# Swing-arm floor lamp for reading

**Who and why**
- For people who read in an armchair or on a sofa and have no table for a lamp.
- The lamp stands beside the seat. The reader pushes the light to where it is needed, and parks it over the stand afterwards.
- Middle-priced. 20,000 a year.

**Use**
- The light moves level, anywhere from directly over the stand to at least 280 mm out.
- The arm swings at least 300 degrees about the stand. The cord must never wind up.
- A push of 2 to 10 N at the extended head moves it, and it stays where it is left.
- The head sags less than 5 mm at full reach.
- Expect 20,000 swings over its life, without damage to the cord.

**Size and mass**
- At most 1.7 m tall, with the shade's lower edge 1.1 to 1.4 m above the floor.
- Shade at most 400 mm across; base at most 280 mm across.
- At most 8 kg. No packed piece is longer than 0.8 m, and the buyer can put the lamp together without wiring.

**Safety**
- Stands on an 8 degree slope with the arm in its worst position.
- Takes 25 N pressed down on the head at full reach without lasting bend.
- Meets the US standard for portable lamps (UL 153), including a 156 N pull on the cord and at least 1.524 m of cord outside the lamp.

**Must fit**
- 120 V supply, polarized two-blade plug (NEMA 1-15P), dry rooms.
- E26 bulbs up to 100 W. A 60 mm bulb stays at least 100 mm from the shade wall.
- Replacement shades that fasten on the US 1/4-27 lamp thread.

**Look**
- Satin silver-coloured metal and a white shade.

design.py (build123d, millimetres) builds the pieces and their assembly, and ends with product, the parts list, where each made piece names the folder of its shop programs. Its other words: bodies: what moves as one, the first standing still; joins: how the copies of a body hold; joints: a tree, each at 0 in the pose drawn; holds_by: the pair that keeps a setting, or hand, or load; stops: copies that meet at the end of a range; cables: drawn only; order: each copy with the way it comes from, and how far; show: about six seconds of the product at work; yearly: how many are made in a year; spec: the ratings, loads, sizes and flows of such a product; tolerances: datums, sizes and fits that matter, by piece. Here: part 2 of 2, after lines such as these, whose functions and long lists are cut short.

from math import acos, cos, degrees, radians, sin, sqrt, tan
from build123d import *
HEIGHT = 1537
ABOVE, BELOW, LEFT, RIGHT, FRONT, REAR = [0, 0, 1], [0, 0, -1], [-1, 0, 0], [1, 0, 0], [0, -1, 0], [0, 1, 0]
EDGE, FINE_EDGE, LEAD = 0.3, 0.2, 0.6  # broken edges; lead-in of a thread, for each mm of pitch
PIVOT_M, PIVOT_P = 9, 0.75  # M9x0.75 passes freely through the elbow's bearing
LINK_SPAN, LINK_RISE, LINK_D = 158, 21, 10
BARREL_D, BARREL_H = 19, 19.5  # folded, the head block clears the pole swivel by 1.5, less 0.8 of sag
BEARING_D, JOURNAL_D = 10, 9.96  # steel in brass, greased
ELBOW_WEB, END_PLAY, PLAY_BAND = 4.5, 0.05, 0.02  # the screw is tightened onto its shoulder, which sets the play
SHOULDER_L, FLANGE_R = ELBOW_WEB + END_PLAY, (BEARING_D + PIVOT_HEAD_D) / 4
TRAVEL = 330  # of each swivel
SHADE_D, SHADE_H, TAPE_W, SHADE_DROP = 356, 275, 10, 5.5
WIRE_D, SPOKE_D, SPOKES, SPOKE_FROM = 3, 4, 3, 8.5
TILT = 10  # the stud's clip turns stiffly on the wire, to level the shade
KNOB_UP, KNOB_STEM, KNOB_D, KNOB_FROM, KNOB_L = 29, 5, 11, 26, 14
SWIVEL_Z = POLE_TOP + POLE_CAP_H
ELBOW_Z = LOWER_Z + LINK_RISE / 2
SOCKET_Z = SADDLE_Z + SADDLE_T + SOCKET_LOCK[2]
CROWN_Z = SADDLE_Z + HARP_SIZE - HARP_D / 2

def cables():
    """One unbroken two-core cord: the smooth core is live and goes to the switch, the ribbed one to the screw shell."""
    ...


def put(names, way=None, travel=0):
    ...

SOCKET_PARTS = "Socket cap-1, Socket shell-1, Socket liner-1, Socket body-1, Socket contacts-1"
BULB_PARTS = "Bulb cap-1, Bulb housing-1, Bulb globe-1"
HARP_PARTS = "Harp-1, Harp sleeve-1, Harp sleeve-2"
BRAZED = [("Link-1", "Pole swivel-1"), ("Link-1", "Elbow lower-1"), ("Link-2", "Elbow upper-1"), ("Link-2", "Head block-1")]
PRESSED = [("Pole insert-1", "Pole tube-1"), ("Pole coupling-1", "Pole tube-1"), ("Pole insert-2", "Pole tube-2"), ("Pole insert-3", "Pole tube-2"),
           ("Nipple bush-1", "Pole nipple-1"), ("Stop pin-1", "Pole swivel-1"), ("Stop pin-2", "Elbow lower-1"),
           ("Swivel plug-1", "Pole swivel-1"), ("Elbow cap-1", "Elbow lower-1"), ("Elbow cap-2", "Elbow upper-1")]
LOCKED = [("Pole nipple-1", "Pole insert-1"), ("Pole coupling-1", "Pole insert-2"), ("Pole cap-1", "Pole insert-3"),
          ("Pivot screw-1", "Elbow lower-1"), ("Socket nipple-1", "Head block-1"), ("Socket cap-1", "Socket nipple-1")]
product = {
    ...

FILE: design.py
    "bodies": {
        "frame": ["Weight-1"],
        "lower arm": ["Pole swivel-1", "Swivel plug-1", "Stop pin-1", "Spring seat-1", "Swivel spring-1", "Spring seat-2", "Snap ring-1",
                      "Link-1", "Elbow lower-1", "Elbow cap-1", "Stop pin-2", "Wave washer-1", "Wave washer-2", "Pivot screw-1"],
        # The harp's sleeves slide up its legs to free it, but have no joint of their own
        "upper arm": ["Elbow upper-1", "Elbow cap-2", "Link-2", "Head block-1", "Socket nipple-1", "Riser ring-1", "Riser-1", "Neck-1", "Saddle-1",
                      "Socket lock washer-1", *SOCKET_PARTS.split(", "), *BULB_PARTS.split(", "), *HARP_PARTS.split(", ")],
        "shade": ["Harp stud-1", "Shade washer-1", "Spoke-1", "Spoke-2", "Spoke-3", "Shade ring-1", "Shade ring-2",
                  "Shade liner-1", "Shade cloth-1", "Edge tape-1", "Edge tape-2", "Finial-1"],
        "knob": ["Socket knob-1"],
    },
    "joins": [
        ["Floor pad-1", "Weight-1", "glue"], ["Cord bushing-1", "Base cover-1", "snap"],
        *[[*pair, join] for pairs, join in ((BRAZED, "solder"), (PRESSED, "press"), (LOCKED, "glue")) for pair in pairs],
        ["Snap ring-1", "Pole swivel-1", "snap"],
        ["Harp-1", "Saddle-1", "snap"],  # the legs spring out into the ears, and the sleeves lock them there
        *[[f"Spoke-{k + 1}", other, "weld"] for k in range(SPOKES) for other in ("Shade washer-1", "Shade ring-1")],  # resistance welds
        ["Shade cloth-1", "Shade liner-1", "glue"],  # each is butted, and the joints are staggered, which laps the seam
        *[[f"Shade ring-{k}", "Shade liner-1", "glue"] for k in (1, 2)],
        *[[f"Edge tape-{k}", other, "glue"] for k in (1, 2) for other in ("Shade cloth-1", f"Shade ring-{k}")],
    ],
    "joints": [
        {"name": "swing", "type": "hinge", "on": "frame", "moves": "lower arm", "at": [0, 0, SWIVEL_Z], "axis": ABOVE, "range": [-TRAVEL / 2, TRAVEL / 2], "holds_by": ["Spring seat-1", "Pole cap-1"]},
        {"name": "elbow", "type": "hinge", "on": "lower arm", "moves": "upper arm", "at": [-LINK_SPAN, 0, ELBOW_Z], "axis": ABOVE, "range": [0, TRAVEL], "holds_by": ["Wave washer-2", "Elbow upper-1"]},
        {"name": "level", "type": "hinge", "on": "upper arm", "moves": "shade", "at": [0, 0, CROWN_Z], "axis": RIGHT, "range": [-TILT, TILT], "holds_by": ["Harp stud-1", "Harp-1"]},
        # The ratchet in the bought socket holds the knob, and lets it turn one way only
        {"name": "switch", "type": "hinge", "on": "upper arm", "moves": "knob", "at": [0, 0, SOCKET_Z + KNOB_UP], "axis": REAR, "holds_by": ["Socket knob-1", "Socket body-1"]},
    ],
    "stops": [*[{"joint": "swing", "at": a, "between": ["Stop pin-1", "Pole cap-1"]} for a in (-TRAVEL / 2, TRAVEL / 2)],
              *[{"joint": "elbow", "at": a, "between": ["Stop pin-2", "Elbow upper-1"]} for a in (0, TRAVEL)]],
    "cables": cables(),
    "order": [
        {"group": "lower link", "steps": [put("Link-1"), put("Elbow lower-1", LEFT, 12), put("Pole swivel-1", RIGHT, 12)]},
        {"group": "upper link", "steps": [put("Link-2"), put("Elbow upper-1", LEFT, 12), put("Head block-1", RIGHT, 12),
                                          # The washers go onto the greased journal first, so its shoulder can't pinch them
                                          put("Pivot screw-1", ABOVE, 30), put("Wave washer-2", BELOW, 10), put("Wave washer-1", BELOW, 10)]},
        {"group": "lower pole", "steps": [put("Pole tube-1"), put("Pole insert-1", BELOW, 20), put("Pole coupling-1", ABOVE, 20), put("Pole nipple-1", BELOW, 20), put("Nipple bush-1", BELOW, 10)]},
        {"group": "upper pole", "steps": [put("Pole tube-2"), put("Pole insert-2", BELOW, 20), put("Pole insert-3", ABOVE, 20)]},
        {"group": "arm", "steps": [
            put("@lower link"), put("Stop pin-1", ABOVE, 25), put("Stop pin-2", ABOVE, 12), put("Pole cap-1", BELOW, 40),
            put("Spring seat-1", BELOW, 20), put("Swivel spring-1", BELOW, 20), put("Spring seat-2", BELOW, 8), put("Snap ring-1", BELOW, 5),
            # The cord, strung through the loose base and pole, goes up the stem, out of the open swivel, and back in along the lower link
            put("Swivel plug-1", ABOVE, 8), put("@upper link", ABOVE, 10),
            # It is looped out of each end of the elbow in turn, which stands at mid-travel, and hooked up through the head block; each loop is laid back slack
            put("Elbow cap-1", BELOW, 8), put("Elbow cap-2", ABOVE, 8),
            put("Socket nipple-1", ABOVE, 10), put("Riser ring-1", ABOVE, 65), put("Riser-1", ABOVE, 60),
            # The neck is drawn tight with a pin spanner, before the saddle covers its holes
            put("Neck-1", ABOVE, 25), put("Saddle-1", ABOVE, 15), put("Socket lock washer-1", ABOVE, 45),
            # The socket goes on cap first, and is wired before its shell snaps shut
            put(SOCKET_PARTS + ", Socket knob-1", ABOVE, 45)]},
        {"group": "spider", "steps": [put("Shade washer-1"), put("Spoke-1, Spoke-2, Spoke-3", ABOVE, 10), put("Shade ring-1", ABOVE, 10)]},
        {"group": "shade", "steps": [put("Shade liner-1"), put("Shade cloth-1", ABOVE, SHADE_H), put("@spider", ABOVE, 15), put("Shade ring-2", BELOW, 10), put("Edge tape-1", ABOVE, 15), put("Edge tape-2", BELOW, 15)]},
        # The cord is knotted inside the cover's rim before it is strung, and the bushing is closed on it hard against the knot
        put("Weight-1"), put("Base cover-1", ABOVE, 30), put("Floor pad-1", BELOW, 10), put("Cord bushing-1", REAR, 15), put("Plug body-1, Plug blades-1", ABOVE, 20),
        # The spare cord is pushed into the tubes as they close; the base nut is tightened with a spanner, so the pole isn't turned in the base
        put("@lower pole", ABOVE, 25), put("Base lock washer-1", BELOW, 25), put("Base nut-1", BELOW, 25), put("@upper pole", ABOVE, 25), put("@arm", ABOVE, 40),
        # The harp goes in with its sleeves raised and its legs squeezed
        put(HARP_PARTS + ", Harp stud-1", ABOVE, 80), {**put(BULB_PARTS), "path": [[0, 0, 30], [0, -80, 0]]}, put("@shade", ABOVE, SHADE_H + 10), put("Finial-1", ABOVE, 15),
    ],
    "show": [{"move": {"switch": 180}, "seconds": 0.5}, {"light": True, "seconds": 0.5}, {"move": {"elbow": 180}, "seconds": 1.6},
             {"move": {"swing": 165, "elbow": 120}, "seconds": 2}, {"move": {"swing": 0, "elbow": 0}, "seconds": 1.8}],
    # The elbow's end play is the screw's shoulder length less the web
    "tolerances": {
        "Pivot screw": {"datums": [[0, (PIVOT_M + JOURNAL_D) / 4, 0]], "features": [{"at": [0, FLANGE_R, SHOULDER_L], "place": PLAY_BAND}]},
        "Elbow upper": {"datums": [[0, BARREL_D / 2 - 2 * FINE_EDGE, 0]], "features": [{"at": [0, FLANGE_R, ELBOW_WEB], "place": PLAY_BAND}]}},
    # 100 W is the largest bulb that it is rated for; the one fitted takes 9 W
    "spec": {"volts": 120, "watts": 100, "size": [SHADE_D, None, HEIGHT], "mates": [["Harp stud-1", "1/4-27"]]},
}
